Subject: Low-cost 3.5-inch hard disk drive for office desktops

We supply hard disk drives to desktop computer makers. They want a cheap single-capacity drive for office machines: at least 160 GB, 2,000,000 a year, at a factory cost under 30 dollars.

It must drop into existing bays. The case is 101.6 mm wide and 147 mm long, and may be 22.5 mm high. Bay holes follow SFF-8301, all 6-32 UNC. Each side has three, 6.35 mm above the bottom and 28.5, 70.1 and 130.1 mm from the connector end. The underside has four, 95.25 mm apart across, 41.28 and 85.73 mm from that end. The SATA plug (7 and 15 contacts, 1.27 mm pitch) sits where SFF-8323 puts it, 20.68 mm off centre and 3.5 mm up. Fitters push cables in with 45 N and pull them down with 40 N.

Keep it under 450 g, because some bays hold the drive by one side only. Average wait for data to come round should be 5 ms or less. Running current may reach 0.6 A at 12 V and 0.8 A at 5 V.

Drives are knocked about before they are fitted. Switched off, they must survive a 350 g shock and twisting knocks with the data intact. Power may also fail at any moment. In use they see 5 to 55 °C, office dust, and sites up to 3,000 m.

Our recording suppliers offer 250 gigabits per square inch; servo marks and error correction take about a fifth of that.

We have a clean room and automated assembly. Around us are the usual trades: electronics, machining, forging, sintering, plastics, rubber, extrusion, foundries, sheet metal, plating, glass and ceramics, and specialists in small motors and recording parts.

**Design reasoning**

**What the brief turns into**

- Bay and plug fix the width, length and outer holes. Height, mass and cost are left to trade.
- A 95 mm disk weighs 8.38 cm³ x 2.7 = 22.6 g. At 350 g it pushes with 0.0226 x 350 x 9.81 = 78 N; I use 80 N.
- A cable pulled down with 40 N acts 10.5 mm beyond the plug's screws: 420 N mm.
- At 3,000 m the outside pressure is about 31 kPa lower. On a cover field of 92 x 136.5 mm that is 390 N.

**Getting 160 GB from one surface**

1. **One 95 mm disk, one head.** Data between radii 23 and 44.7 mm covers 4,615 mm², or 7.15 square inches. At 200 usable gigabits per square inch that is 179 GB. A 65 mm disk with a band from 16 to 31 mm gives about 86 GB a surface, so it needs two heads. The cost aim settles it: every further head brings a slider, gimbal and suspension.

2. **7,200 rpm.** Half a turn takes 4.2 ms. At 5,400 rpm it takes 5.6 ms, which is too long. A bought 4 W fluid-bearing motor draws 0.33 A at 12 V and leaves 0.27 A for the arm and electronics.

3. **Motor sunk through the floor.** Its flange seats at 7 mm and its body reaches down to 2 mm. Standing on the 8.3 mm floor, it would raise the 20.1 mm drive to 26.4 mm. The circuit board therefore lies behind the motor, its parts facing up into the 3.8 mm under the floor.

4. **A spring clamp.** The disk sits on the hub's flange under a 0.5 mm stainless dish with six M2 screws. The dish is pressed 0.22 mm, for an estimated 470 N. With friction of 0.1 on two faces that holds 94 N sideways, against 80 N. Losing 0.033 mm of travel uses up the margin, so the tolerances of rim, hub and disk must still be worked out. Over 50 K the disk's thickness changes by 1.5 µm, under 1% of the travel.

**Moving the head in the 45 mm behind the disk**

5. **A swinging arm.** A straight carriage needs 25 mm of stroke, which leaves 20 mm for its guides, coil and magnets. An arm with the head 52 mm from its pivot covers the disk in 28 degrees on two 5 x 9 x 3 mm bearings.

6. **A flat coil between two magnets.** The coil is as thick as the arm, 1.5 mm, with 0.35 mm of air on each side. Two 2.5 mm mild-steel yokes close the flux. At an estimated 0.7 T the magnets pull with 0.195 N/mm² x 284 mm² = 55 N, so three steel posts hold the yokes 4.6 mm apart. Two posts also carry rubber crash stops.

7. **A pivot held at both ends.** The shaft screws into the base, and a seventh cover screw ties its top.

8. **A foil suspension.** Two narrow strips of 0.05 mm stainless foil are the spring; turned-up edges stiffen the rest. The root bend is preset for about 27 mN on the slider. With an estimated 6.1 mg of moving mass, the head lifts at 0.027 / (0.0000061 x 9.81) = 450 g.

**Surviving power cuts and knocks**

9. **Park on the disk, at its inside.** A ramp at the rim is one more precise part to set against the disk. The landing zone between radii 20 and 23 mm costs 405 mm²; a 3 mm band at the outer edge, inside 44.7 mm, would cost 814 mm².

10. **Detent and latch together.** A steel slug in the arm and two small magnets hold it parked with an estimated 9 to 12 N mm, and the coil, which gives 33 N mm in mid-swing, has to pull it free; its lower torque at the parked end is not yet worked out. Against harder knocks an acetal latch bars the arm. The disk's wind opens it and a hairspring shuts it, so it needs no current.

**Keeping dust out and staying under 450 g**

11. **A die-cast aluminium base.** Pressed sheet has no depth for the 4.5 mm bay threads, and milling from plate is too slow at this volume. Zinc casts well, but the 2 mm floor alone would gain about 100 g and take the drive past 450 g. Beside the disk there are 3.3 mm a side: 0.7 mm of air and about 2.6 mm of wall.

12. **A drawn stainless cover with its gasket moulded on.** Metal pads stop the cover 1.0 mm above the rim, which squeezes the 1.35 mm bead by 26%. A loose ring 1 mm wide would be hard to lay by machine.

13. **A filtered vent.** A sealed case would carry the 390 N. A 1 mm hole under a breather filter evens the pressure. A second filter beside the disk cleans the air that the disk drives round.

14. **Plug ears clamped between board and base.** Two M2 x 8 screws pass through board and ears into the base, so cable forces are not left to the solder.

**How the pieces are made**

- Base: A380, die-cast with 2 to 3 degrees of draft on its walls, coated, then seats milled and holes tapped.
- Arm: A380, die-cast; hub face, bores and tip milled in one set-up.
- Cover: 304 sheet, blanked, drawn, restruck, trimmed and pierced.
- Clamp: 301 strip, dished and pierced; its rim is ground to height, which sets the preload.
- Pivot shaft, posts, swage plate: cold-headed. The shaft's seats are ground.
- Pivot sleeve: turned, both bearing seats in one chucking.
- Yokes: blanked and countersunk, nickel-plated; one shape serves twice.
- Suspension: blanked and formed from hard foil. Latch spring: coiled wire.
- Latch and feed-through bracket: injection-moulded.
- Crash stops: cut from rubber tube. Foam, labels, screw seal and damper plate: cut from sheet.
- Board: four layers, reflowed.
- Bought: motor, disk, bearings, coil, magnets, slug, slider, gimbal, preamplifier, connectors, filters, pin and screws.

**Order of assembly**

1. Fit latch pin, filters and feed-through seal, then the motor.
2. Screw down the lower yoke with two posts; fit the inner stop.
3. Fit disk and clamp.
4. Build the head stack aside. Bond its bearings under 4 N of preload.
5. Screw the stack down with its head beside the disk and swing it in on a comb. The third post and outer stop shut it in.
6. Fit the feed-through, latch, hairspring and upper yoke.
7. Screw down the cover and test for leaks.
8. Turn over; fit cushion and board.
9. Write servo marks, test, seal the pivot screw and label.

**Against the brief**

- Bay holes, plug position, width and length: met as drawn: 101.6 x 147 mm; side holes 6.35 mm up at 28.5, 70.1 and 130.1 mm, bottom holes 95.25 mm apart at 41.28 and 85.73 mm; plug 20.68 mm off centre, 3.5 mm up.
- Height: met, 20.1 mm of 22.5 mm.
- Mass: estimated at 362 g; to be weighed.
- 160 GB: 179 GB by area; to be tested.
- Wait: met, 4.2 ms against 5 ms.
- Current: to be tested. The rating of 0.52 A at 12 V and 0.72 A at 5 V is an estimate, as the controller's and motor chip's draw is not yet known. In a hard seek the coil alone can draw 12 V / 10 ohm = 1.2 A. The buyer has yet to say whether 0.6 A is a peak; if so, the coil's current must be limited. The 0.27 A that the motor leaves would give only 33 x 0.27 / 1.2 = 7.4 N mm, less than the detent's 9 to 12 N mm, so a weaker detent would be needed too.
- 350 g shock and knocks: to be tested.
- Power cut: parking on the coasting spindle's voltage is to be tested.
- Cable forces, temperature, altitude and dust: to be tested.
- Cost: not costed; the 30 dollars needs quotes at 2,000,000 a year before release. One disk and head, no ramp, the cast base and arm, headed pins and a shared yoke shape serve it.

**Where it is tight**

- Stretched on their posts, the crash stops stop the head at 44.7 mm, not 45. The capacity does not need the rest.
- The coil's 0.35 mm gaps may scatter by 0.2 mm. Its movement in a shock must be checked against the 0.15 mm left.
- Gasket squeeze falls to an estimated 20% in the middle of the rear edge.
- Nothing but its screws locates the cover, and the magnets need a fixture for gluing.
- The base's die has a steep shut-off that will wear, so it needs an exchangeable insert there.
- The motor chip must see a failing 5 V supply between 4.5 and 4.7 V.
- The flex loop's strain rests on sums; a bending test must confirm them.

design.py (build123d, millimetres) builds the pieces and their assembly, and ends with product, the parts list, where each made piece names the folder of its shop programs. Its other words: bodies: what moves as one, the first standing still; joins: how the copies of a body hold; joints: a tree, each at 0 in the pose drawn; after: joints that move first; holds_by: the pair that keeps a setting, or hand, or load; flexible: thin and springy; stops: copies that meet at the end of a range; springs: their two ends; cables: drawn only; order: each copy with the way it comes from, and how far; show: about six seconds of the product at work; part_of: the larger machine; yearly: how many are made in a year; spec: the ratings, loads, sizes and flows of such a product; turn: leaves its place by turning. Part 1 of 2:

FILE: design.py
"""Slim 3.5-inch SATA hard disk drive: one disk, one head, a voice-coil arm with a magnetic detent, and an air-vane latch."""
from math import acos, atan2, copysign, cos, degrees, dist, hypot, radians, sin, sqrt, tan

from build123d import *


# Bay face, SFF-8301: 6-32 UNC holes, measured from the connector end
WIDTH, LENGTH = 101.6, 147
BAY_D, BAY_PITCH, BAY_THREAD, BAY_DRILL, BAY_DEPTH, BAY_SINK = 3.5, 0.794, 4.5, 2.7, 6, 4.4
SIDE_Y, SIDE_Z = [LENGTH - v for v in (28.5, 70.1, 130.1)], 6.35
BOTTOM_HOLES = [(s * 47.625, LENGTH - v) for s in (1, -1) for v in (41.28, 85.73)]

# Plug face, SATA 7 + 15 at the place that SFF-8323 gives
PLUG_X, PLUG_Z, PLUG_W, PLUG_PITCH, TONGUE_L, TONGUE_T, PLUG_KEY = 20.68, 3.5, 42.73, 1.27, 4.9, 1.23, (1.15, 2.4)
TONGUES = [(-11.49, 10.41, 1), (6.41, 20.57, -1)]  # middle, width, side of the key
PLUG_ROWS = [(-12.07, 7), (6.99, 15)]  # middle, contacts
PLUG_H, PLUG_EAR_X, PLUG_EAR_Y, PLUG_EAR_L, PLUG_THREAD, PLUG_BOSS_Z = 5, 19, 136.5, 7, 4.1, 12  # two ears are screwed between board and base

# Base; outlines are corners (x, y, radius)
HALF, FRONT, CORNER_R, EAR_R = WIDTH / 2, 0.25, 2.1, (2, 2.9)
STEP, UNDER, PARTING, LEDGE, LIP, RIM = 4.7, 6.3, 10, 11.5, 13.8, 14.5
DRAFT, DEEP_DRAFT, PAD_DRAFT, ROOT_R = 2, 3, 0.7, 0.8
RAIL_X, RAIL_FROM, RAIL_TO, STEP_TO, PANEL_X = 47.8, 9, 126.4, 138, (-48, 41)
PAD_R, TRIM_PAD_W, TRIM_PADS = 3.1, 8.5, {1: (24, 123.5), -1: (123.5,)}
DATUM, DATUM_D, DIMPLE, DIMPLE_SIZE = (48.4, 130.8), 3.4, (135.7, 8.5), (1.2, 1.3)
FRONT_LEFT = [(-32.7, -3, 0), (-32.7, 2.5, 1), (-19.5, 2.5, 1), (-37.5, 13, 20), (-54, 38, 0), (-54, -3, 0)]
FRONT_RIGHT = [(39.7, -3, 0), (54, -3, 0), (54, 26.5, 0), (48.5, 14, 5), (39.7, 5, 1)]
REAR_RIGHT = [(54, 121.5, 0), (54, 150, 0), (31, 150, 0), (48.5, 132.5, 5)]
LIPS = [[(-35, -3, 0), (-19.5, -3, 0), (-19.5, 3.5, 1), (-35, 3.5, 0)], [(33.5, -3, 0), (42, -3, 0), (42, 6.5, 0), (33.5, 1, 1)]]
REAR_NOTCH = [(55, 132.8, 0), (55, 151, 0), (30, 151, 0), (43.3, 137.7, 2), (50.2, 137.7, 0.5), (50.2, 132.8, 0.5)]
FRONT_NOTCH, FRONT_NOTCH_Z = [(41.4, -3, 0), (47.4, -3, 0), (47.4, 0.7, 0.5), (41.4, 0.7, 0.5)], 9
FLOOR, WALL_GAP, CORING_Z, BOSS_D, BOSS_Z, LOW_BOSS_Z = 8.3, 2.1, 9.5, 5.6, 3, 1.2
BAY_BOSS_D, SIDE_BOSS_X, BOTTOM_BOSS_X = 6.4, 46.2, 46.9
CORING = [(-46.7, 3, 1.5), (-23, 3, 1.2), (-38, 12.5, 15), (-46.7, 26.5, 1.2)]  # under the wide corner

# Cover
COVER_T, FLANGE, TOP = 0.6, 16.1, 19.8
WALL_ANGLE, RAMP_ANGLE, TOP_R, FOOT_R, RAMP_R = 60, 35, 2, 1.2, 1
FIELD = [(-46, 4.8, 45), (31.8, 4.8, 10), (46, 19, 10), (46, 64.2, 40), (36.1, 80, 7), (46, 87.5, 6), (46, 127.3, 10), (32, 141.3, 10),
         (-32, 141.3, 10), (-46, 127.3, 10), (-46, 87.5, 6), (-36.1, 80, 7), (-46, 64.2, 40)]
COVER = [(-44, 0.7, 3), (45, 0.7, 3), (50.3, 6, 3), (50.3, 141, 3), (45, 146.5, 3), (8, 146.5, 1), (7, 146, 1),
         (-7, 146, 1), (-8, 146.5, 1), (-45, 146.5, 3), (-50.3, 141, 3), (-50.3, 7, 3)]
CORNER_SCREWS = [(-40, 11.1), (45.6, 5.2), (45.3, 141.2), (-45.3, 141.2)]
WAIST_SCREWS = [(47, 78.5), (-47, 78.5)]
FRONT_DISHES = [[(-44.5, -3, 1), (-33.7, 10, 4), (-41.2, 17.2, 4), (-55, 5, 1), (-55, -3, 1)],
                [(42.4, -3, 1), (55, -3, 1), (55, 8.5, 1), (42.4, 8.5, 3)]]
REAR_DISH = [(42.1, 138, 3), (55, 138, 1), (55, 150, 1), (42.1, 150, 1)]
SLOTS, SLOT_L, SLOT_W = [(-37.5, 15, -41), (42.4, 8.6, 45), (42, 138.6, -45), (-42, 138.6, 45)], 10.5, 1.4
SQUARES, SQUARE = [(-39, 144.8), (-35.4, 144.8)], 1.3
KIDNEY_AT, KIDNEY_R, KIDNEY_ARC, KIDNEY_DEEP = (8.5, 102.5), (17.7, 27.5), (-4, 72), 0.8
SOCKET_D, SOCKET_Z, FOIL_D = 7.5, 17.9, 21  # the seventh screw is sunk and sealed under the label
GASKET_IN, GASKET_W, GASKET_T, GASKET_DRAFT, GASKET_R = 2.9, 1, 1.35, 5, 0.3  # Shore A 30, squeezed to 1.0
DAMPER = [(-18, 10.7, 8), (26, 10.7, 8), (26, 88, 3), (20, 93, 3), (-1, 93, 3), (-1, 116, 3), (-7, 120.3, 6), (-37, 120.3, 8),
          (-37, 27.5, 8), (-28.5, 17.3, 30)]
LABEL = [(-16.5, 12.7, 8), (24.3, 12.7, 7), (24.3, 118, 12), (-34.7, 118, 7), (-34.7, 29, 8), (-27, 19.3, 30)]
DAMPER_T, LABEL_T, END_LABEL, END_LABEL_X = 0.2, 0.1, (28.5, 6, 1.5), 21.5

# Six-lobe screws: a head is (across, high, socket), a screw (thread, length, head)
COVER_SCREW, COVER_HOLE, SCREW, SCREW_HOLE, PITCH = 2.5, 2.8, 2, 2.4, {2: 0.4, 2.5: 0.45, 3: 0.5}
COVER_HEAD, SLIM_HEAD = (5.5, 1.8, 2.5), (4, 1.1, 1.75)
CHEESE_HEAD, SUNK_HEAD, SINK_D = (3.8, 1.55, 1.75), (3.8, 1.2, 1.75), 4.4  # ISO 14580 and ISO 14581
SCREWS = {"Cover": (COVER_SCREW, 4, COVER_HEAD), "Clamp": (SCREW, 4, CHEESE_HEAD), "Motor": (SCREW, 5, SLIM_HEAD),
          "Yoke": (SCREW, 5, SUNK_HEAD), "Bracket": (SCREW, 5, SLIM_HEAD), "Board": (SCREW, 4, SLIM_HEAD), "Plug": (SCREW, 8, SLIM_HEAD)}

# Spindle, with the standard 95 x 25 disk
SPINDLE = (0, 50.8)
DISK_D, DISK_BORE, DISK_T, DISK_TOP, CHAMFER = 95, 25, 1.27, 11.55, 0.15
MOTOR_D, MOTOR_FLANGE, MOTOR_T, MOTOR_PCD, MOTOR_SEAT, MOTOR_BOTTOM, HUB_TOP, HUB_THREAD = 32, 46, 1.5, 39, 7, 2, 12.2, 4.3
CLAMP_D, CLAMP_BORE, CLAMP_T, CLAMP_PCD, CLAMP_SCREWS = 31, 7, 0.5, 12, 6
CLAMP_KNEE, CLAMP_RUN, CLAMP_R, CLAMP_PRESS, CLAMP_GROUND = 12.6, 2, 2.4, 0.22, 0.1
GLUE = 0.02  # play of a bonded round seat

# Pivot, on two MR95 bearings
PIVOT, BOSS_TOP, PIVOT_BOSS = (12, 106), 8.7, (9, 6.4, 0.5)  # the boss: across above the floor, across below it, its lower end
SHAFT_D, SHAFT_SEAT, SHAFT_COLLAR, SHAFT_SLOT, SHAFT_THREAD = 5, (8, 0.7), (6.2, 1), (0.8, 0.6), 4.7
PILOT_D, PILOT_L, PILOT_PLAY, PILOT_BORE, STUD_D, STUD_L = 4, 1.2, 0.01, 2, 3, 5.5  # the thread runs out in the pilot's bore
BEARING_D, BEARING_W, BEARING_GAP = 9, 3, 1  # both rings slip into place and are bonded
SLEEVE_D, SLEEVE_BORE, SLEEVE_RIM, SLEEVE_FLANGE = 11, 8, 13, 0.8

# Arm and head
REACH, TRACK_IN, TRACK_OUT, TRACK_LOAD = 52, 20, 45, 50  # the head lands inside radius 23; it is fitted beside the disk
ARM_T, HUB_D, HUB_UP, TIP_X, TIP_R, TIP_STEP, TIP_RISE = 1.5, 14, 3, -38, 2.6, 3, 0.5
ARM_HOLES, ARM_LOBE = [(-19.5, 3.2), (-26, 3)], (-5, -8, 6)  # they balance the arm; the holes take the loading comb
PREAMP_X, PREAMP = -12, (6, 5, 0.8)
SWAGE_D, SWAGE_BORE, SWAGE_FLANGE, SWAGE_RIM = 2.5, 1.6, (4.4, 0.4), (3.1, 0.2)
FOIL_T, BEAM_HALF, BEAM_HOLE, BEAM_ROOT, BEAM_R, BEAM_FREE, BEAM_NOSE = 0.05, 2.3, 2.6, 3, 0.3, 8.5, 0.3
BEAM_WINDOW = [(2.4, -0.4, 0.2), (3.7, -0.4, 0.2), (3.7, 0.4, 0.2), (2.4, 0.4, 0.2)]
EDGE_FROM, EDGE_HALF, EDGE_R, EDGE_H = 4, (1.3, 0.2), 0.2, 0.4  # the beam's turned-up edges
PIP_D, PIP_H = 0.05, 0.05  # the load dimple
GIMBAL_T, GIMBAL_HALF, GIMBAL_X, STRUT_W, STRUT_X, GIMBAL_TONGUE = 0.02, 0.7, (-3.4, 1), 0.15, (-2.4, 0.75), (-0.45, 0.35)  # from the dimple
SLIDER = (0.85, 0.7, 0.23)  # femto size

# Voice-coil motor, detent and latch, placed about the pivot
YOKE_WELL, YOKE_SEAT, YOKE_T, YOKE_HOLE, YOKE_PIN_HOLE = 7.8, 8.2, 2.5, 2.6, 2.7
MAGNET_T, MAGNET_R, MAGNET_ARC, AIR_GAP = 1.2, (13, 24), 40, 0.35  # 0.7 T in the gap, 1.6 T in the yokes
YOKE = [(9.1, -15, 3.9), (28.5, -7.4, 5), (28.5, 27, 6), (14, 32, 15), (-7, 32, 5), (-7, 14, 3), (9.1, 6, 9)]
COIL_R, COIL_ANGLE, COIL_W, FORK_W, FORK_L = (9, 25.5), 26, 3, 2.2, 23
STOP_D, STOP_BORE, STOP_H, STOP_ALONG = 6, 3.7, 2.5, 20
SPACER_D, SPACER_COLLAR, SPACER_SHANK, SPACER_STUD, SPACER_THREAD, SPACER_SLOT, REAR_POST = 4, (6.6, 1.1), (2.3, 1.8), 5.3, 3.2, (0.6, 0.5), 32.5
# Parked, a steel slug in the fork stands at the edge of two small magnets, which draw the arm against its stop with 12 N mm
SLUG_D, SLUG_HOLE, SLUG_BOSS, SLUG_ALONG, DETENT, DETENT_LEAD = 2, 2.05, 3.8, 28, (4, 1), 1.4
LATCH_AT, LATCH_HUB, LATCH_BORE, LATCH_OPEN, LATCH_PLAY, LUG_R, LUG_D = (13, -9.2), 4.8, 2.54, 30, 0.4, 10.3, 2.8
CAM_R, CAM_ARC, CAM_T, VANE_R, VANE_ANGLE, VANE_T, VANE_H = 7.2, (-6, 130), 2.8, (4.4, 14), 250, 0.9, 3.9
WIRE_D, SPRING_R, SPRING_TURNS, SPRING_PITCH, SPRING_PRELOAD = 0.1, 2.8, 8, 0.12, 60
PIN_D, PIN_L, PIN_HOLE, PIN_IN, PIN_DEPTH = 2.5, 12, 2.48, 3, 3.3

# Feed-through, filters and board
FEED, FEED_SIZE, FEED_NECK, FEED_WINDOW, FEED_SPAN, FEED_WAYS = (-20, 131), (16, 4), (14.5, 2.5), (17, 5, 1), 30, 16
FEED_PITCH, FLEX_ANGLE = (2, 2.2), 120  # the last two contacts are the coil's; the flex loop is bonded to the arm's hub from that angle on
BRACKET, BRACKET_T, BRACKET_Z, FIN, FIN_Y = (37, 12, 5), 2, 9.6, (10, 1.2, 4.5), -5
SEAL_SIZE, SEAL_T = (23.5, 11.5, 2), 2  # closed-cell foam, squeezed to 1.3
FILTER_AT, FILTER_ANGLE, FILTER_SIZE, FILTER_SLOT, FILTER_POST = (36.5, 11.4), 71, (12, 5.5, 2.5), 1.6, 4.8
VENT, VENT_D, BREATHER = (-36, 106), 1, (10, 2)
BOARD_TOP, BOARD_T, BOARD_REAR, BOARD_THREAD, BOARD_PIVOT_HOLE = 2.5, 1.2, 139.5, 3.5, 8
BOARD = [(-38, 70, 3), (38, 70, 3), (42.5, 82, 3), (42.5, BOARD_REAR, 1), (-42.5, BOARD_REAR, 3), (-42.5, 82, 3)]
BOARD_SCREWS = [(-4, 123), (-37, 122), (-33, 76), (33, 76)]
MOTOR_PADS, MOTOR_PAD_PITCH, MOTOR_LEAD_D, PLUG_TAILS = (2, 73.5), 2, 0.6, 137.5
CUSHION, CUSHION_T = [(-30, 80, 3), (27, 80, 3), (27, 91, 3), (5, 91, 3), (5, 117, 3), (-30, 117, 3)], 1  # insulates the base from the chips


def polar(r, angle, about=(0, 0)):
    return about[0] + r * cos(radians(angle)), about[1] + r * sin(radians(angle))


def bearing_of(a, b):
    return degrees(atan2(b[1] - a[1], b[0] - a[0]))


def angle_between(a, b, across):
    """The angle between the sides a and b of a triangle."""
    return degrees(acos((a * a + b * b - across * across) / (2 * a * b)))


SPAN = dist(PIVOT, SPINDLE)
PARK = bearing_of(SPINDLE, PIVOT) - angle_between(SPAN, REACH, TRACK_IN)  # the way that the coil points
SWING = angle_between(SPAN, REACH, TRACK_OUT) - angle_between(SPAN, REACH, TRACK_IN)
LOAD_SWING = angle_between(SPAN, REACH, TRACK_LOAD) - angle_between(SPAN, REACH, TRACK_IN)
MIDDLE = PARK - SWING / 2
STOP_OFF = FORK_W + STOP_D / 2
STOPS_AT = [polar(hypot(STOP_ALONG, STOP_OFF), MIDDLE + s * (SWING / 2 + COIL_ANGLE + degrees(atan2(STOP_OFF, STOP_ALONG)))) for s in (-1, 1)]
POSTS_AT = [*STOPS_AT, polar(REAR_POST, MIDDLE)]  # the magnets' pull falls between the three
POSTS = [(PIVOT[0] + x, PIVOT[1] + y) for x, y in POSTS_AT]
SLUG_AT = polar(FORK_W / 2, COIL_ANGLE + 90, polar(SLUG_ALONG, COIL_ANGLE))
DETENT_AT = polar(hypot(*SLUG_AT), PARK + bearing_of((0, 0), SLUG_AT) + degrees(DETENT_LEAD / SLUG_ALONG), PIVOT)
LATCH = (PIVOT[0] + LATCH_AT[0], PIVOT[1] + LATCH_AT[1])
POST, POST_ANGLE = dist(LATCH, POSTS[0]), bearing_of(LATCH, POSTS[0])  # the outer stop's post, from the latch's pin
LUG_ANGLE = bearing_of(PIVOT, LATCH) + angle_between(LUG_R, hypot(*LATCH_AT), CAM_R + LATCH_PLAY + LUG_D / 2) - PARK
YOKE_GAP = 2 * (MAGNET_T + AIR_GAP) + ARM_T
GAP_Z = YOKE_SEAT + YOKE_T
YOKE_TOP = GAP_Z + YOKE_GAP + YOKE_T
ARM_Z = GAP_Z + MAGNET_T + AIR_GAP
SLEEVE_Z = BOSS_TOP + SHAFT_COLLAR[1]
HUB_DOWN = ARM_Z - SLEEVE_Z - SLEEVE_FLANGE
SHAFT_H = SOCKET_Z - COVER_T - BOSS_TOP
MOTOR_SCREWS = [polar(MOTOR_PCD / 2, a, SPINDLE) for a in (30, 150, 270)]
FEED_SCREWS = [(FEED[0] + s * FEED_SPAN / 2, FEED[1]) for s in (-1, 1)]
FEED_CONTACTS = [((k // 2 - (FEED_WAYS - 2) / 4) * FEED_PITCH[0], (0.5 - k % 2) * FEED_PITCH[1]) for k in range(FEED_WAYS)]
PLUG_SCREWS, PLUG_TOP = [(PLUG_X + s * PLUG_EAR_X, PLUG_EAR_Y) for s in (-1, 1)], PLUG_Z + PLUG_H / 2
FOOT = (TOP - FLANGE) / tan(radians(WALL_ANGLE))
SLEEVE_H, SWAGE_H, CAM_TOP = 2 * BEARING_W + BEARING_GAP, FOIL_T + ARM_T - TIP_RISE, ARM_Z + ARM_T - GAP_Z
CLAMP_DROP, WELL_Z = HUB_TOP - DISK_TOP + CLAMP_PRESS, MOTOR_SEAT - 2
# The beam slopes from its root to the dimple, which stands over the slider's middle
BEAM_RUN, BEAM_DROP = REACH + TIP_X - BEAM_ROOT, ARM_Z + TIP_RISE - FOIL_T - PIP_H - GIMBAL_T - SLIDER[2] - DISK_TOP
BEAM_ANGLE = degrees(atan2(BEAM_DROP, BEAM_RUN))
PIP_X = BEAM_ROOT + hypot(BEAM_RUN, BEAM_DROP) - (BEAM_R - PIP_H) * tan(radians(BEAM_ANGLE))
EDGE = (EDGE_FROM, EDGE_HALF[0]), (PIP_X + BEAM_NOSE, EDGE_HALF[1])
BEAM_SIDE = [(-BEAM_HALF, BEAM_HALF, 1), (1, BEAM_HALF, 1), (2.3, EDGE_HALF[0], 0.5), *[(*p, 0) for p in EDGE]]
SLOPE = Location((BEAM_ROOT, 0, -BEAM_R), (0, BEAM_ANGLE, 0)) * Pos(-BEAM_ROOT, 0, BEAM_R)
TONGUE_ROOT = PIP_H / tan(radians(BEAM_ANGLE))
GIMBAL_SIDE = [(GIMBAL_X[0], 0.5, 0.1), (STRUT_X[0] - STRUT_W, GIMBAL_HALF, 0.3), (GIMBAL_X[1], GIMBAL_HALF, 0.2)]
GIMBAL_SLOT = [(x, y, 0.05) for x, y in ((STRUT_X[0], GIMBAL_HALF - STRUT_W), (STRUT_X[1], GIMBAL_HALF - STRUT_W), (STRUT_X[1], GIMBAL_TONGUE[1]), GIMBAL_TONGUE)]
# The latch spring's legs lie against the vane's root and the post, between its sleeve and the yoke: where each leaves the coil, and its length
VANE_LEG = VANE_ANGLE + degrees(acos((SPRING_R + (VANE_T + WIRE_D) / 2) / (VANE_R[0] + VANE_T / 2))), 5.5
POST_LEG = POST_ANGLE - degrees(acos((SPRING_R + (SPACER_D + WIRE_D) / 2) / POST)), 9
SPRING_WRAP, SPRING_Z = 360 * SPRING_TURNS + (POST_LEG[0] - VANE_LEG[0]) % 360, ARM_Z + ARM_T + WIRE_D
SPRING_H = SPRING_PITCH * SPRING_WRAP / 360
SPRING_TIPS = [polar(length, at + s * 90, polar(SPRING_R, at)) for (at, length), s in ((VANE_LEG, -1), (POST_LEG, 1))]
CLAMP_HOLES = [polar(CLAMP_PCD / 2, k * 360 / CLAMP_SCREWS) for k in range(CLAMP_SCREWS)]
# The base's tapped holes from above: places, top, thread, depth of thread
TAPPED = [(CORNER_SCREWS, RIM, COVER_SCREW, 5.5), (WAIST_SCREWS, FLANGE - COVER_T, COVER_SCREW, 4.7), ([PIVOT], BOSS_TOP - PILOT_BORE, STUD_D, 4.3),
          (MOTOR_SCREWS, MOTOR_SEAT, SCREW, 4.1), (POSTS, YOKE_SEAT, SCREW, 3.7), (FEED_SCREWS, BRACKET_Z, SCREW, 3.7)]
TAPPED_BELOW = [(BOARD_SCREWS, BOARD_TOP, BOARD_THREAD), (PLUG_SCREWS, PLUG_TOP, PLUG_THREAD)]
UP = (Align.CENTER, Align.CENTER, Align.MIN)
DOWN = (Align.CENTER, Align.CENTER, Align.MAX)


def level(z):
    return Plane.XY.offset(z)


def grown(face, by):
    return Face(face.outer_wire().offset_2d(by, kind=Kind.INTERSECTION)) if by else face


def outline(corners, grow=0):
    """A face through corners (x, y, radius), grown all round."""
    with BuildSketch() as sketch:
        Polygon(*[c[:2] for c in corners], align=None)
        for x, y, r in corners:
            if r:
                fillet(sketch.vertices().sort_by_distance((x, y, 0))[0], r)
    return grown(sketch.face(), grow)


def mirrored(corners):
    return [(-x, y, r) for x, y, r in corners[::-1]]


def both_sides(corners):
    return corners + [(x, -y, r) for x, y, r in corners[::-1]]


def disc(d):
    return Face(Wire.make_circle(d / 2))


def sector(radii, angles, corner):
    """A piece of a ring, with round corners."""
    with BuildSketch() as sketch:
        Circle(radii[1])
        Circle(radii[0], mode=Mode.SUBTRACT)
        Polygon((0, 0), *[polar(2 * radii[1], a) for a in (angles[0], sum(angles) / 2, angles[1])], align=None, mode=Mode.INTERSECT)
        fillet(sketch.vertices(), corner)
    return sketch.face()


def drafted(face, start, end, draft):
    """A face at height start, drawn to height end; it narrows by the draft, or widens if that is negative."""
    if draft < 0:
        return drafted(grown(face, abs(end - start) * tan(radians(-draft))), end, start, -draft)
    face = Pos(0, 0, start) * face
    return Solid.extrude_taper(face if (face.normal_at().Z > 0) == (end > start) else -face, (0, 0, end - start), draft)


def pocket(face, floor, mouth):
    """The room of a cast pocket, with draft and a rounded floor."""
    room = drafted(face, floor, mouth, -DEEP_DRAFT)
    return room.fillet(ROOT_R, room.edges().group_by(Axis.Z)[0 if mouth > floor else -1])


def boss(at, d, start, end):
    """A round boss, d across at its end, with draft."""
    high = abs(end - start)
    return Solid.make_cone(d / 2 + high * tan(radians(DEEP_DRAFT)), d / 2, high, Plane((*at, start), z_dir=(0, 0, end - start)))


def flat(face, thickness, holes=()):
    """A piece of sheet with round holes (at, d)."""
    with BuildPart() as piece:
        with BuildSketch():
            add(face)
            for at, d in holes:
                with Locations(at):
                    Circle(d / 2, mode=Mode.SUBTRACT)
        extrude(amount=thickness)
    return piece.part


def ring(d, bore, height):
    return flat(disc(d), height, [((0, 0), bore)])


def ear_tip(screw):
    return copysign(HALF - CORNER_R, screw[0]), FRONT + CORNER_R if screw[1] < LENGTH / 2 else LENGTH - CORNER_R

def ear(screw):
    """The plan of the rib that runs from a corner to its cover screw."""
    tip = ear_tip(screw)
    way = bearing_of(tip, screw) + 90
    a, b, c, d = polar(-EAR_R[0], way, tip), polar(-EAR_R[1], way, screw), polar(EAR_R[1], way, screw), polar(EAR_R[0], way, tip)
    with BuildSketch() as sketch:
        with BuildLine():
            Line(a, b)
            TangentArc(b, c, tangent=Vector(b) - Vector(a))
            Line(c, d)
            TangentArc(d, a, tangent=Vector(d) - Vector(c))
        make_face()
    return sketch.face()


def base_casting(stock=0):
    """The base without its drilled holes; stock lies on the faces that are milled."""
    plan = outline([(-HALF, FRONT, CORNER_R), (HALF, FRONT, CORNER_R), (HALF, LENGTH, CORNER_R), (-HALF, LENGTH, CORNER_R)])
    bay = [(60, -5, 0), (60, RAIL_FROM, 0), (RAIL_X, RAIL_FROM, 1), (RAIL_X, STEP_TO, 1), (60, STEP_TO, 0), (60, 155, 0)]
    step = [(60, RAIL_TO, 0), (60, 155, 0)]
    with BuildPart() as base:
        add(drafted(plan, PARTING, RIM, DRAFT))
        add(drafted(plan, PARTING, 0, DEEP_DRAFT))
        # Underside: two rails that step up toward the rear corners
        add(pocket(outline(bay + mirrored(bay)), UNDER, -1), mode=Mode.SUBTRACT)
        for corners, z in ((step + mirrored(step), STEP), (REAR_NOTCH, PARTING), (mirrored(REAR_NOTCH), PARTING), (FRONT_NOTCH, FRONT_NOTCH_Z)):
            add(drafted(outline(corners), z, -1, -DEEP_DRAFT), mode=Mode.SUBTRACT)
        # The front panel keeps the upper draft down to its lower edge, for the end label
        with BuildSketch(Plane.YZ.offset(PANEL_X[0])):
            Polygon((FRONT - (PARTING - UNDER) * tan(radians(DRAFT)), UNDER), (2, UNDER), (2, PARTING), (FRONT, PARTING), align=None)
        extrude(amount=PANEL_X[1] - PANEL_X[0])
        # Corner reliefs, and the ears and pads that carry the cover
        for corners in (FRONT_LEFT, FRONT_RIGHT, REAR_RIGHT, mirrored(REAR_RIGHT)):
            add(pocket(outline(corners), LEDGE, RIM + 1), mode=Mode.SUBTRACT)
        for corners in LIPS:
            add(drafted(outline(corners), LIP, RIM + 1, -DEEP_DRAFT), mode=Mode.SUBTRACT)
        for at in CORNER_SCREWS:
            add(drafted(ear(at), LEDGE, RIM + stock, DRAFT))
        for at in WAIST_SCREWS:
            add(boss(at, 6, RIM, FLANGE - COVER_T + stock))
        # The room for disk and arm, and the coring
        add(pocket(outline(FIELD, WALL_GAP), FLOOR, RIM + 2), mode=Mode.SUBTRACT)
        add(drafted(Pos(PIVOT) * outline(YOKE, 1.2), YOKE_WELL, FLOOR, -30), mode=Mode.SUBTRACT)
        add(pocket(outline(CORING), CORING_Z, UNDER), mode=Mode.SUBTRACT)
        add(boss(CORNER_SCREWS[0], BOSS_D, CORING_Z, UNDER + 0.5))
        # Pads round the side holes, trimming pads and datum feet
        for side in (1, -1):
            below, above = (Plane((side * HALF, 0, PARTING), x_dir=(0, side, 0), z_dir=(side, 0, s * tan(radians(PAD_DRAFT)))) for s in (-1, 1))
            with BuildSketch(below):
                with Locations(*[(side * y, SIDE_Z - PARTING) for y in SIDE_Y]):
                    Circle(PAD_R)
                    Polygon((-PAD_R, 0), (PAD_R, 0), (PAD_R + 0.2, PARTING - SIDE_Z), (-PAD_R - 0.2, PARTING - SIDE_Z), align=None)
            extrude(amount=-1.5)
            with BuildSketch(above):
                with Locations(*[(side * y, 0) for y in TRIM_PADS[side]]):
                    Trapezoid(TRIM_PAD_W, RIM - PARTING - 0.3, 90 - DEEP_DRAFT, align=(Align.CENTER, Align.MIN))
            extrude(amount=-0.5)
            add(boss((side * DATUM[0], DATUM[1]), DATUM_D, UNDER, STEP - 0.8))
        # Motor well, bosses, filter posts and openings
        add(boss(SPINDLE, MOTOR_FLANGE + 5, UNDER, WELL_Z))
        add(boss(SPINDLE, MOTOR_FLANGE + 1, FLOOR, MOTOR_SEAT + stock), mode=Mode.SUBTRACT)
        *sides, cored = [(s * SIDE_BOSS_X, y) for y in SIDE_Y for s in (1, -1)]
        feet = [(copysign(BOTTOM_BOSS_X, x), y) for x, y in BOTTOM_HOLES]
        posts = [polar(s * FILTER_SIZE[0] / 2, FILTER_ANGLE, FILTER_AT) for s in (1, -1)]
        for places, d, start, end in (
                (sides, BAY_BOSS_D, UNDER, BOSS_Z), ([cored], BAY_BOSS_D, CORING_Z, BOSS_Z), (feet, BAY_BOSS_D, UNDER, 0),
                (MOTOR_SCREWS, BOSS_D, UNDER, LOW_BOSS_Z), ([PIVOT], PIVOT_BOSS[1], UNDER, PIVOT_BOSS[2]), (BOARD_SCREWS, BOSS_D, UNDER, BOARD_TOP),
                (PLUG_SCREWS, BOSS_D, UNDER, PLUG_TOP), (PLUG_SCREWS, BOSS_D, YOKE_WELL, PLUG_BOSS_Z),
                ([*POSTS, LATCH, *FEED_SCREWS], BOSS_D, UNDER, BOSS_Z), ([*sides[:2], sides[-1]], BAY_BOSS_D, FLOOR, CORING_Z),
                ([*POSTS, LATCH], 6, YOKE_WELL, YOKE_SEAT + stock), ([PIVOT], PIVOT_BOSS[0], FLOOR, BOSS_TOP + stock), (FEED_SCREWS, 5, FLOOR, BRACKET_Z + stock),
                (posts, FILTER_POST, FLOOR, RIM - 0.5)):
            add([boss(at, d, start, end) for at in places])
        slot = Location(FILTER_AT, FILTER_ANGLE) * Face.make_rect(FILTER_SIZE[0] + 0.2, FILTER_SLOT)
        add(drafted(slot, FLOOR, RIM, -1), mode=Mode.SUBTRACT)
        with BuildSketch(level(WELL_Z)):
            with Locations(SPINDLE):
                Circle(MOTOR_D / 2 - stock)
            with Locations(FEED):
                RectangleRounded(*FEED_WINDOW)
        extrude(amount=4, mode=Mode.SUBTRACT)
    return base.part


def make_base():
    with BuildPart() as base:
        add(base_casting())
        for places, top, d, depth in TAPPED:
            with Locations(*[(*at, top) for at in places]):
                Cylinder(d / 2, depth, align=DOWN, mode=Mode.SUBTRACT)
                Cylinder((d - PITCH[d]) / 2, depth + 1.5 * PITCH[d], align=DOWN, mode=Mode.SUBTRACT)
        with Locations((*PIVOT, BOSS_TOP)):
            Cylinder(PILOT_D / 2, PILOT_BORE, align=DOWN, mode=Mode.SUBTRACT)
        with Locations((*LATCH, YOKE_SEAT)):
            Cylinder(PIN_HOLE / 2, PIN_DEPTH + 0.5, align=DOWN, mode=Mode.SUBTRACT)
        with Locations((*VENT, FLOOR)):
            Cylinder(VENT_D / 2, FLOOR - UNDER, align=DOWN, mode=Mode.SUBTRACT)
        for places, z, depth in TAPPED_BELOW:
            with Locations(*[(*at, z) for at in places]):
                Cylinder(SCREW / 2, depth, align=UP, mode=Mode.SUBTRACT)
                Cylinder(0.8, depth + 0.6, align=UP, mode=Mode.SUBTRACT)
        sides = [Plane((s * HALF, y, SIDE_Z), z_dir=(-s, 0, 0)) for s in (1, -1) for y in SIDE_Y]
        with Locations(*sides, *BOTTOM_HOLES):
            Cylinder(BAY_D / 2, BAY_THREAD, align=UP, mode=Mode.SUBTRACT)
            Cylinder(BAY_DRILL / 2, BAY_DEPTH, align=UP, mode=Mode.SUBTRACT)
        with Locations(*sides):
            Cone(BAY_SINK / 2, 0, BAY_SINK / 2, align=UP, mode=Mode.SUBTRACT)
        with Locations(Plane((HALF, *DIMPLE), z_dir=(-1, 0, 0))):
            Cylinder(DIMPLE_SIZE[0] / 2, DIMPLE_SIZE[1], align=UP, mode=Mode.SUBTRACT)
    return base.part


def cover_form(depth):
    """All that lies under the cover's top face (depth 0), or under its inner face (depth COVER_T)."""
    shift = lambda angle: depth * tan(radians(angle / 2))
    at = lambda edges, z: [e for e in edges if all(abs((e @ t).Z - z + depth) < 1e-3 for t in (0, 0.5, 1))]
    with BuildPart() as form:
        with Locations((0, LENGTH / 2, FLANGE - depth)):
            Box(WIDTH + 30, LENGTH + 30, 10 - depth, align=DOWN)
        add(drafted(outline(FIELD, FOOT - shift(WALL_ANGLE)), FLANGE - depth, TOP - depth, 90 - WALL_ANGLE))
        fillet(at(form.edges(Select.LAST), FLANGE), FOOT_R + depth)
        fillet(at(form.edges(), TOP), TOP_R - depth)
        hollows = [(outline(corners), RIM + COVER_T, FLANGE) for corners in (*FRONT_DISHES, REAR_DISH, mirrored(REAR_DISH))]
        hollows += [(Pos(KIDNEY_AT) * sector(KIDNEY_R, KIDNEY_ARC, 2.5), TOP - KIDNEY_DEEP, TOP), (Pos(PIVOT) * disc(SOCKET_D), SOCKET_Z, TOP)]
        for face, floor, top in hollows:
            add(drafted(grown(face, shift(RAMP_ANGLE)), floor - depth, top - depth, RAMP_ANGLE - 90), mode=Mode.SUBTRACT)
            new = form.edges(Select.LAST)
            fillet(at(new, top), RAMP_R + COVER_T - depth)
            fillet(at(new, floor), RAMP_R + depth)
    return form.part


def make_cover():
    with BuildPart() as cover:
        add(cover_form(0))
        add(cover_form(COVER_T), mode=Mode.SUBTRACT)
        with BuildSketch():
            add(outline(COVER))
            with Locations(*CORNER_SCREWS, *WAIST_SCREWS, PIVOT):
                Circle(COVER_HOLE / 2, mode=Mode.SUBTRACT)
            with Locations(*[Location((x, y), a) for x, y, a in SLOTS]):
                SlotOverall(SLOT_L, SLOT_W, mode=Mode.SUBTRACT)
            with Locations(*SQUARES):
                RectangleRounded(SQUARE, SQUARE, 0.3, mode=Mode.SUBTRACT)
        extrude(amount=TOP + 1, mode=Mode.INTERSECT)
    return cover.part


def make_gasket():
    top = FLANGE - COVER_T
    with BuildPart() as gasket:
        add(drafted(outline(FIELD, GASKET_IN + GASKET_W), top, top - GASKET_T, GASKET_DRAFT))
        add(drafted(outline(FIELD, GASKET_IN), top, top - GASKET_T, -GASKET_DRAFT), mode=Mode.SUBTRACT)
        fillet(gasket.edges().group_by(Axis.Z)[0], GASKET_R)
    return gasket.part


def make_damper_plate():
    return flat(outline(DAMPER), DAMPER_T)


def make_screw_seal():
    return flat(disc(FOIL_D), DAMPER_T)


def make_top_label():
    return flat(outline(LABEL), LABEL_T)


def make_end_label():
    return flat(RectangleRounded(*END_LABEL), LABEL_T)


def make_screw(d, length, head):
    """A screw with a six-lobe socket (ISO 10664); z = 0 is the face that bears, or the top of a countersunk head."""
    top = 0 if head == SUNK_HEAD else head[1]
    with BuildPart() as screw:
        with Locations((0, 0, top)):
            Cylinder(head[0] / 2, head[1], align=DOWN)
        if top:
            fillet(screw.edges().sort_by(Axis.Z)[-1], 0.3)
        else:
            chamfer(screw.edges().sort_by(Axis.Z)[0], (head[0] - d) / 2)
        Cylinder(d / 2, length, align=DOWN)
        with BuildSketch(level(top)):
            Circle(0.5 * head[2])
            with PolarLocations(0.52 * head[2], 6):
                Circle(0.17 * head[2], mode=Mode.SUBTRACT)
        extrude(amount=-0.6 * head[1], mode=Mode.SUBTRACT)
    return screw.part


def make_motor_stator():
    with BuildPart() as stator:
        with Locations((0, 0, MOTOR_BOTTOM)):
            Cylinder((MOTOR_D - 2 * GLUE) / 2, MOTOR_SEAT - MOTOR_BOTTOM, align=UP)
        with Locations((0, 0, MOTOR_SEAT)):
            add(flat(disc(MOTOR_FLANGE), MOTOR_T, [((x - SPINDLE[0], y - SPINDLE[1]), SCREW_HOLE) for x, y in MOTOR_SCREWS]))
        with Locations((0, 0, MOTOR_BOTTOM + 1)):
            add(ring(MOTOR_D - 2, 8, 6), mode=Mode.SUBTRACT)
            Cylinder(2.02, 6, align=UP, mode=Mode.SUBTRACT)
    return stator.part


def make_motor_hub():
    seat, barrel, nose = DISK_TOP - DISK_T, DISK_BORE / 2 - 0.02, CLAMP_BORE / 2 - 0.1
    with BuildPart() as hub:
        with BuildSketch(Plane.XZ):
            Polygon((0, MOTOR_BOTTOM + 1), (2, MOTOR_BOTTOM + 1), (2, 8.8), (4.5, 8.8), (4.5, 4), (14.5, 4), (14.5, 9), (15.5, 9), (15.5, seat), (barrel, seat),
                    (barrel, HUB_TOP - 0.3), (barrel - 0.3, HUB_TOP), (nose, HUB_TOP), (nose, HUB_TOP + 1), (0, HUB_TOP + 1), align=None)
        revolve(axis=Axis.Z)
        with Locations((0, 0, HUB_TOP)), PolarLocations(CLAMP_PCD / 2, CLAMP_SCREWS):
            Cylinder(SCREW / 2, HUB_THREAD, align=DOWN, mode=Mode.SUBTRACT)
    return hub.part


def make_disk():
    with BuildPart() as disk:
        add(ring(DISK_D, DISK_BORE, DISK_T))
        chamfer(disk.edges().filter_by(GeomType.CIRCLE), CHAMFER)
    return disk.part


def clamp_form(rise, radius):
    """All that lies under the clamp's lower face (rise 0), or under its upper face (rise CLAMP_T)."""
    drop, knee, run = CLAMP_DROP + CLAMP_GROUND, CLAMP_KNEE, CLAMP_RUN
    shift = rise * tan(atan2(drop, run) / 2)
    with BuildPart() as form:
        with BuildSketch(Plane.XZ) as section:
            Polygon((0, -5), (radius, -5), (radius, rise - drop), (knee + run + shift, rise - drop), (knee + shift, rise), (0, rise), align=None)
            fillet(section.vertices().sort_by_distance((knee + shift, rise, 0))[0], CLAMP_R + rise)
            fillet(section.vertices().sort_by_distance((knee + run + shift, rise - drop, 0))[0], CLAMP_R + CLAMP_T - rise)
        revolve(axis=Axis.Z)
    return form.part


def make_disk_clamp():
    """A spring dish, drawn free: its ground rim lies CLAMP_PRESS lower than the disk lets it, and presses with about 470 N."""
    with BuildPart() as clamp:
        add(clamp_form(CLAMP_T, CLAMP_D / 2))
        add(clamp_form(0, CLAMP_D), mode=Mode.SUBTRACT)
        split(bisect_by=level(-CLAMP_DROP))
        Hole(CLAMP_BORE / 2)
        with Locations(*CLAMP_HOLES):
            Hole(SCREW_HOLE / 2)
    return clamp.part


def make_pivot_shaft():
    with BuildPart() as shaft:
        Cylinder((SHAFT_D - GLUE) / 2, SHAFT_H, align=UP)  # carries two MR95 bearings
        chamfer(shaft.edges().sort_by(Axis.Z)[-1], CHAMFER)
        for d, high in (SHAFT_SEAT, SHAFT_COLLAR):
            Cylinder(d / 2, high, align=UP)
        Cylinder((PILOT_D - PILOT_PLAY) / 2, PILOT_L, align=DOWN)
        Cylinder(STUD_D / 2, STUD_L, align=DOWN)
        with Locations((0, 0, SHAFT_H)):
            Cylinder(COVER_SCREW / 2, SHAFT_THREAD, align=DOWN, mode=Mode.SUBTRACT)
            Cylinder(1.025, SHAFT_THREAD + 0.7, align=DOWN, mode=Mode.SUBTRACT)
            Box(2 * SHAFT_D, *SHAFT_SLOT, align=DOWN, mode=Mode.SUBTRACT)
    return shaft.part


def make_pivot_sleeve():
    with BuildPart() as sleeve:
        Cylinder(SLEEVE_RIM / 2, SLEEVE_FLANGE, align=UP)
        Cylinder((SLEEVE_D - GLUE) / 2, SLEEVE_H, align=UP)
        Hole(SLEEVE_BORE / 2)
        with Locations((0, 0, 0), (0, 0, BEARING_W + BEARING_GAP)):
            Cylinder((BEARING_D + GLUE) / 2, BEARING_W, align=UP, mode=Mode.SUBTRACT)
        ends = sleeve.faces().filter_by(Axis.Z).sort_by(Axis.Z)
        chamfer([ends[k].inner_wires()[0].edge() for k in (0, -1)], CHAMFER)
    return sleeve.part


def coil_outline(grow=0):
    near, far = [r * tan(radians(COIL_ANGLE)) for r in COIL_R]
    return outline([(COIL_R[0], -near, 4), (COIL_R[1], -far, 4), (COIL_R[1] + 3.5, 0, 20), (COIL_R[1], far, 4), (COIL_R[0], near, 4)], grow)


def make_voice_coil():
    return flat(coil_outline() - coil_outline(-COIL_W), ARM_T)

def arm_casting(stock=0):
    """The coil lies toward +x and balances the head at -x; z = 0 is the underside of beam and fork."""
    with BuildPart() as arm:
        with BuildSketch():
            Circle(HUB_D / 2 + 0.5)
            Polygon((0, HUB_D / 2), (TIP_X, TIP_R), (TIP_X, -TIP_R), (0, -HUB_D / 2), align=None)
            with Locations((TIP_X, 0)):
                Circle(TIP_R)
            end = polar(FORK_L, COIL_ANGLE)
            leg = [(*polar(FORK_L / 2, COIL_ANGLE), 0), (*end, 0), (*polar(FORK_W, COIL_ANGLE + 90, end), 1), (*polar(FORK_W, COIL_ANGLE + 90), 0)]
            add(outline(both_sides(leg)))
            with Locations(Location(SLUG_AT, COIL_ANGLE)):
                Rectangle(SLUG_ALONG - FORK_L + FORK_W, FORK_W, align=(Align.MAX, Align.CENTER))
                Circle(SLUG_BOSS / 2)
            add(coil_outline(), mode=Mode.SUBTRACT)
            with Locations(polar(LUG_R / 2, LUG_ANGLE)):
                SlotCenterToCenter(LUG_R, LUG_D, rotation=LUG_ANGLE)
            with Locations(ARM_LOBE[:2]):
                Circle(ARM_LOBE[2] / 2)
            for x, d in ARM_HOLES:
                with Locations((x, 0)):
                    Circle(d / 2, mode=Mode.SUBTRACT)
        extrude(amount=ARM_T)
        add(boss((0, 0), HUB_D, ARM_T, HUB_UP + ARM_T / 2))
        add(boss((0, 0), HUB_D, 0, -HUB_DOWN - stock))
    return arm.part


def make_arm():
    with BuildPart() as arm:
        add(arm_casting())
        Hole(SLEEVE_D / 2)
        with Locations(SLUG_AT):
            Hole(SLUG_HOLE / 2)
        with Locations((TIP_X, 0)):
            Hole(SWAGE_D / 2)
            Box(2 * TIP_STEP, 10, TIP_RISE, align=UP, mode=Mode.SUBTRACT)
    return arm.part


def make_suspension():
    """The load beam runs toward +x. The two strips beside its window are the spring, which loads the slider with 27 mN
    through the dimple; the turned-up edges make the rest stiff."""
    with BuildPart() as blank:
        add(flat(outline(both_sides(BEAM_SIDE)) - outline(BEAM_WINDOW), FOIL_T, [((0, 0), BEAM_HOLE)]))
        along = Vector(EDGE[1]) - Vector(EDGE[0])
        with BuildSketch(Plane((*EDGE[0], EDGE_R + FOIL_T), x_dir=(-along.Y, along.X, 0), z_dir=along)):
            Circle(EDGE_R + FOIL_T)
            Circle(EDGE_R, mode=Mode.SUBTRACT)
            Rectangle(1, 1, align=(Align.MIN, Align.MAX), mode=Mode.INTERSECT)
            with Locations((EDGE_R, 0)):
                Rectangle(FOIL_T, EDGE_H - EDGE_R - FOIL_T, align=Align.MIN)
        mirror(extrude(amount=along.length, dir=along), Plane.XZ)
        for z, mode in ((0, Mode.ADD), (FOIL_T, Mode.SUBTRACT)):
            with Locations((PIP_X, 0, z)):
                Cone(PIP_D / 2, PIP_D / 2 + PIP_H, PIP_H, align=DOWN, mode=mode)
    root = Plane.YZ.offset(BEAM_ROOT)
    with BuildPart() as beam:
        add(split(blank.part, root, Keep.BOTTOM, mode=Mode.PRIVATE))
        revolve(beam.faces().filter_by(Axis.X).group_by(Axis.X)[-1], Axis((BEAM_ROOT, 0, -BEAM_R), (0, 1, 0)), BEAM_ANGLE)
        add(SLOPE * split(blank.part, root, Keep.TOP, mode=Mode.PRIVATE))
    return beam.part


def make_gimbal():
    """Its root is welded under the beam; two struts carry a tongue that rocks on the dimple, at x = 0, and lies level with the disk."""
    with BuildPart() as gimbal:
        add(flat(outline(both_sides(GIMBAL_SIDE)) - outline(both_sides(GIMBAL_SLOT)), GIMBAL_T))
        with Locations((TONGUE_ROOT, 0, GIMBAL_T)):
            tongue = gimbal.part & Box(TONGUE_ROOT - GIMBAL_TONGUE[0], 2 * GIMBAL_TONGUE[1] + 0.02, 1, align=(Align.MAX, Align.CENTER, Align.MAX), mode=Mode.PRIVATE)
        add(tongue, mode=Mode.SUBTRACT)
        add(tongue.rotate(Axis((TONGUE_ROOT, 0, GIMBAL_T), (0, -1, 0)), BEAM_ANGLE))
    return gimbal.part


def make_swage_plate():
    """As swaged: its boss is widened into the arm's hole, and its rim spread over the arm."""
    with BuildPart() as plate:
        Cylinder(SWAGE_FLANGE[0] / 2, SWAGE_FLANGE[1], align=DOWN)
        Cylinder(SWAGE_D / 2, SWAGE_H, align=UP)
        with Locations((0, 0, SWAGE_H)):
            Cylinder(SWAGE_RIM[0] / 2, SWAGE_RIM[1], align=UP)
        Hole(SWAGE_BORE / 2)
    return plate.part


def make_yoke():
    with BuildPart() as yoke:
        add(flat(outline(YOKE), YOKE_T, [(LATCH_AT, YOKE_PIN_HOLE)]))
        with Locations(*[(*at, YOKE_T) for at in POSTS_AT]):
            CounterSinkHole(YOKE_HOLE / 2, SINK_D / 2, counter_sink_angle=90)
    return yoke.part


def make_spacer():
    """A post: its stud screws the lower yoke to the base, its collar stops the latch, and its top carries the upper yoke."""
    with BuildPart() as spacer:
        for d, high in ((SPACER_D, YOKE_GAP), SPACER_COLLAR):
            Cylinder(d / 2, high, align=UP)
        for d, deep in (SPACER_SHANK, (SCREW, SPACER_STUD)):
            Cylinder(d / 2, deep, align=DOWN)
        with Locations((0, 0, YOKE_GAP)):
            Cylinder(SCREW / 2, SPACER_THREAD, align=DOWN, mode=Mode.SUBTRACT)
            Cylinder(0.8, SPACER_THREAD + 0.6, align=DOWN, mode=Mode.SUBTRACT)
            Box(2 * SPACER_D, *SPACER_SLOT, align=DOWN, mode=Mode.SUBTRACT)
    return spacer.part


def make_magnet():
    return flat(sector(MAGNET_R, (-MAGNET_ARC, MAGNET_ARC), 1), MAGNET_T)


def make_crash_stop():
    """Drawn free: it is stretched over its post."""
    return ring(STOP_D, STOP_BORE, STOP_H)


def latch_moulding():
    """Shut, its cam bars the arm's lug; the disk's wind on the vane turns it open. The cam balances the vane about the pin,
    and the corners of its notch meet the steel collar of the outer post, clear of the rubber."""
    corner = angle_between(POST, CAM_R, SPACER_COLLAR[0] / 2)
    with BuildPart() as latch:
        with BuildSketch(level(CAM_TOP)):
            add(sector((1, CAM_R), CAM_ARC, 0.5))
            add(sector((POST - SPACER_COLLAR[0] / 2 - LATCH_PLAY, POST), (POST_ANGLE - corner, POST_ANGLE + LATCH_OPEN + corner), 0.5), mode=Mode.SUBTRACT)
        extrude(amount=-CAM_T)
        with BuildSketch(Plane.XZ.rotated((0, 0, VANE_ANGLE))):  # the vane's stem rises away from the disk
            Polygon((0, CAM_TOP - ARM_T), (VANE_R[1], CAM_TOP - 0.6), (VANE_R[1], CAM_TOP), (0, CAM_TOP), align=None)
        extrude(amount=VANE_T / 2, both=True)
        with BuildSketch(level(CAM_TOP)):
            with Locations(polar(sum(VANE_R) / 2, VANE_ANGLE)):
                SlotOverall(VANE_R[1] - VANE_R[0], VANE_T, rotation=VANE_ANGLE)
        extrude(amount=VANE_H, taper=0.5)
        add(boss((0, 0), LATCH_HUB, CAM_TOP, YOKE_GAP - 0.3))
        add(boss((0, 0), LATCH_HUB, CAM_TOP, 0))
    return latch.part


def make_latch():
    with BuildPart() as latch:
        add(latch_moulding())
        Hole(LATCH_BORE / 2)
    return latch.part


def make_latch_spring():
    """A hairspring that shuts the latch with 0.007 N mm; the wind, with about 0.04, winds it tighter."""
    with BuildPart() as spring:
        with BuildLine():
            coil = Helix(SPRING_PITCH, SPRING_H, SPRING_R)
            leg = Line(coil @ 0 - (coil % 0) * VANE_LEG[1], coil @ 0)
            Line(coil @ 1, coil @ 1 + (coil % 1) * POST_LEG[1])
        with BuildSketch(Plane(leg @ 0, z_dir=leg % 0)):
            Circle(WIRE_D / 2)
        sweep(is_frenet=True)
    return spring.part


def make_flex_bracket():
    with BuildPart() as bracket:
        with BuildSketch():
            RectangleRounded(*BRACKET)
            Rectangle(FEED_NECK[0] + 0.1, FEED_NECK[1] + 0.1, mode=Mode.SUBTRACT)
            with GridLocations(FEED_SPAN, 0, 2, 1):
                Circle(SCREW_HOLE / 2, mode=Mode.SUBTRACT)
        extrude(amount=BRACKET_T)
        with BuildSketch(level(BRACKET_T)):  # the fin guides the flex loop
            with Locations((0, FIN_Y)):
                SlotOverall(FIN[0], FIN[1])
        extrude(amount=FIN[2], taper=1)
    return bracket.part


def make_feed_through():
    """Its shoulder, at z = 0, bears under the bracket against the push of its contacts."""
    with BuildPart() as body:
        Box(*FEED_SIZE, BRACKET_Z - BOARD_TOP, align=DOWN)
        Box(*FEED_NECK, BRACKET_T, align=UP)
    return body.part


def make_feed_seal():
    return flat(RectangleRounded(*SEAL_SIZE) - RectangleRounded(*FEED_WINDOW), SEAL_T)


def make_air_filter():
    return flat(RectangleRounded(*FILTER_SIZE[:2], 0.5), FILTER_SIZE[2])


def make_breather_filter():
    return flat(disc(BREATHER[0]), BREATHER[1])


def make_cushion():
    return flat(outline(CUSHION), CUSHION_T)


def make_board():
    return flat(outline(BOARD), BOARD_T, [(PIVOT, BOARD_PIVOT_HOLE), *[(at, 2.2) for at in BOARD_SCREWS + PLUG_SCREWS]])


def make_sata_plug():
    """The mouth faces +y from y = 0; z = 0 is the middle of the tongues."""
    with BuildPart() as plug:
        with Locations((0, BOARD_REAR - LENGTH, 0)):
            Box(PLUG_W, LENGTH - BOARD_REAR, PLUG_H, align=(Align.CENTER, Align.MIN, Align.CENTER))
            with Locations((0, 0, BOARD_TOP - PLUG_Z)):
                Box(PLUG_W, 3.5, 2.5, align=(Align.CENTER, Align.MAX, Align.MIN))
        with BuildSketch(level(BOARD_TOP - PLUG_Z)):
            with Locations((0, BOARD_REAR - LENGTH)), GridLocations(2 * PLUG_EAR_X, 0, 2, 1):
                Rectangle(PLUG_W - 2 * PLUG_EAR_X, PLUG_EAR_L, align=(Align.CENTER, Align.MAX))
        extrude(amount=PLUG_TOP - BOARD_TOP)
        with Locations((0, PLUG_EAR_Y - LENGTH)), GridLocations(2 * PLUG_EAR_X, 0, 2, 1):
            Hole(1.1)
        with BuildSketch(Plane.XZ):
            with Locations((0, -0.6)):
                Rectangle(PLUG_W - 3, 5.2)
            for x, wide, side in TONGUES:
                with Locations((x, 0)):
                    Rectangle(wide, TONGUE_T, mode=Mode.SUBTRACT)
                with Locations((x + side * (wide - PLUG_KEY[0]) / 2, (TONGUE_T - PLUG_KEY[1]) / 2)):
                    Rectangle(*PLUG_KEY, mode=Mode.SUBTRACT)
            for x, count in PLUG_ROWS:
                with Locations((x, -0.6)), GridLocations(PLUG_PITCH, 0, count, 1):
                    Rectangle(0.84, 0.2)
        extrude(amount=TONGUE_L, mode=Mode.SUBTRACT)
    return plug.part


def stand(place, z, angle=0):
    return Location((*place, z), angle)


if __name__ == "__main__":
    screw = {use: make_screw(*sizes) for use, sizes in SCREWS.items()}
    yoke, magnet, stop = make_yoke(), make_magnet(), make_crash_stop()
    spacer, inner, outer = make_spacer(), ring(6.3, SHAFT_D, BEARING_W), ring(BEARING_D, 6.4, BEARING_W)
    arm, races = stand(PIVOT, ARM_Z, PARK), (SLEEVE_Z, SLEEVE_Z + BEARING_W + BEARING_GAP)
    tip = arm * Location((TIP_X, 0, TIP_RISE - FOIL_T), 180)
    assembly = Compound(children=[
        Location() * make_base(),  # Base-1
        Location() * make_cover(),  # Cover-1
        Location() * make_gasket(),  # Gasket-1
        *[stand(p, RIM + COVER_T) * screw["Cover"] for p in CORNER_SCREWS],  # Cover screw
        *[stand(p, FLANGE) * screw["Cover"] for p in WAIST_SCREWS],  # Cover screw
        stand(PIVOT, SOCKET_Z) * screw["Cover"],  # Cover screw-7
        Location((0, 0, TOP)) * make_damper_plate(),  # Damper plate-1
        stand(PIVOT, TOP) * make_screw_seal(),  # Screw seal-1
        Location((0, 0, TOP + DAMPER_T)) * make_top_label(),  # Top label-1
        Location((END_LABEL_X, FRONT, PARTING), (90 - DRAFT, 0, 0)) * make_end_label(),  # End label-1
        stand(SPINDLE, 0) * make_motor_stator(),  # Motor stator-1
        stand(SPINDLE, 0) * make_motor_hub(),  # Motor hub-1
        *[stand(p, MOTOR_SEAT + MOTOR_T) * screw["Motor"] for p in MOTOR_SCREWS],  # Motor screw
        stand(SPINDLE, DISK_TOP - DISK_T) * make_disk(),  # Disk-1
        stand(SPINDLE, HUB_TOP) * make_disk_clamp(),  # Disk clamp-1
        *[stand(SPINDLE, HUB_TOP + CLAMP_T) * Pos(p) * screw["Clamp"] for p in CLAMP_HOLES],  # Clamp screw
        stand(PIVOT, BOSS_TOP) * make_pivot_shaft(),  # Pivot shaft-1
        *[stand(PIVOT, z) * inner for z in races],  # Inner ring
        *[stand(PIVOT, z) * outer for z in races],  # Outer ring
        stand(PIVOT, SLEEVE_Z) * make_pivot_sleeve(),  # Pivot sleeve-1
        arm * make_arm(),  # Arm-1
        arm * make_voice_coil(),  # Voice coil-1
        arm * Pos(SLUG_AT) * Cylinder(SLUG_D / 2, ARM_T, align=UP),  # Detent slug-1
        arm * Pos(PREAMP_X, 0, ARM_T) * Box(*PREAMP, align=UP),  # Preamplifier-1
        tip * make_suspension(),  # Suspension-1
        tip * SLOPE * Pos(PIP_X, 0, -GIMBAL_T) * make_gimbal(),  # Gimbal-1
        tip * make_swage_plate(),  # Swage plate-1
        arm * Pos(-REACH, 0, DISK_TOP - ARM_Z) * Box(*SLIDER, align=UP),  # Slider-1
        *[stand(PIVOT, z) * yoke for z in (YOKE_SEAT, YOKE_TOP - YOKE_T)],  # Yoke
        *[stand(PIVOT, z, MIDDLE) * magnet for z in (GAP_Z, GAP_Z + YOKE_GAP - MAGNET_T)],  # Magnet
        *[stand(DETENT_AT, z) * Cylinder(DETENT[0] / 2, DETENT[1], align=UP) for z in (GAP_Z, GAP_Z + YOKE_GAP - DETENT[1])],  # Detent magnet
        *[stand(p, GAP_Z) * spacer for p in POSTS],  # Spacer
        *[stand(p, GAP_Z + SPACER_COLLAR[1]) * stop for p in POSTS[:2]],  # Crash stop
        *[stand(p, YOKE_TOP) * screw["Yoke"] for p in POSTS],  # Yoke screw
        stand(LATCH, YOKE_SEAT - PIN_IN) * Cylinder(PIN_D / 2, PIN_L, align=UP),  # Latch pin-1
        stand(LATCH, GAP_Z) * make_latch(),  # Latch-1
        stand(LATCH, SPRING_Z, VANE_LEG[0]) * make_latch_spring(),  # Latch spring-1
        stand(FEED, (FLOOR + BRACKET_Z - SEAL_T) / 2) * make_feed_seal(),  # Feed seal-1
        stand(FEED, BRACKET_Z) * make_flex_bracket(),  # Flex bracket-1
        stand(FEED, BRACKET_Z) * make_feed_through(),  # Feed-through-1

        *[stand(p, BRACKET_Z + BRACKET_T) * screw["Bracket"] for p in FEED_SCREWS],  # Bracket screw
        stand(FILTER_AT, FLOOR + FILTER_SIZE[1] / 2, FILTER_ANGLE) * Location((0, FILTER_SIZE[2] / 2, 0), (90, 0, 0)) * make_air_filter(),  # Air filter-1
        stand(VENT, FLOOR) * make_breather_filter(),  # Breather filter-1
        Location((0, 0, UNDER - CUSHION_T)) * make_cushion(),  # Cushion-1
        Location((0, 0, BOARD_TOP - BOARD_T)) * make_board(),  # Board-1
        Location((PLUG_X, LENGTH, PLUG_Z)) * make_sata_plug(),  # SATA plug-1
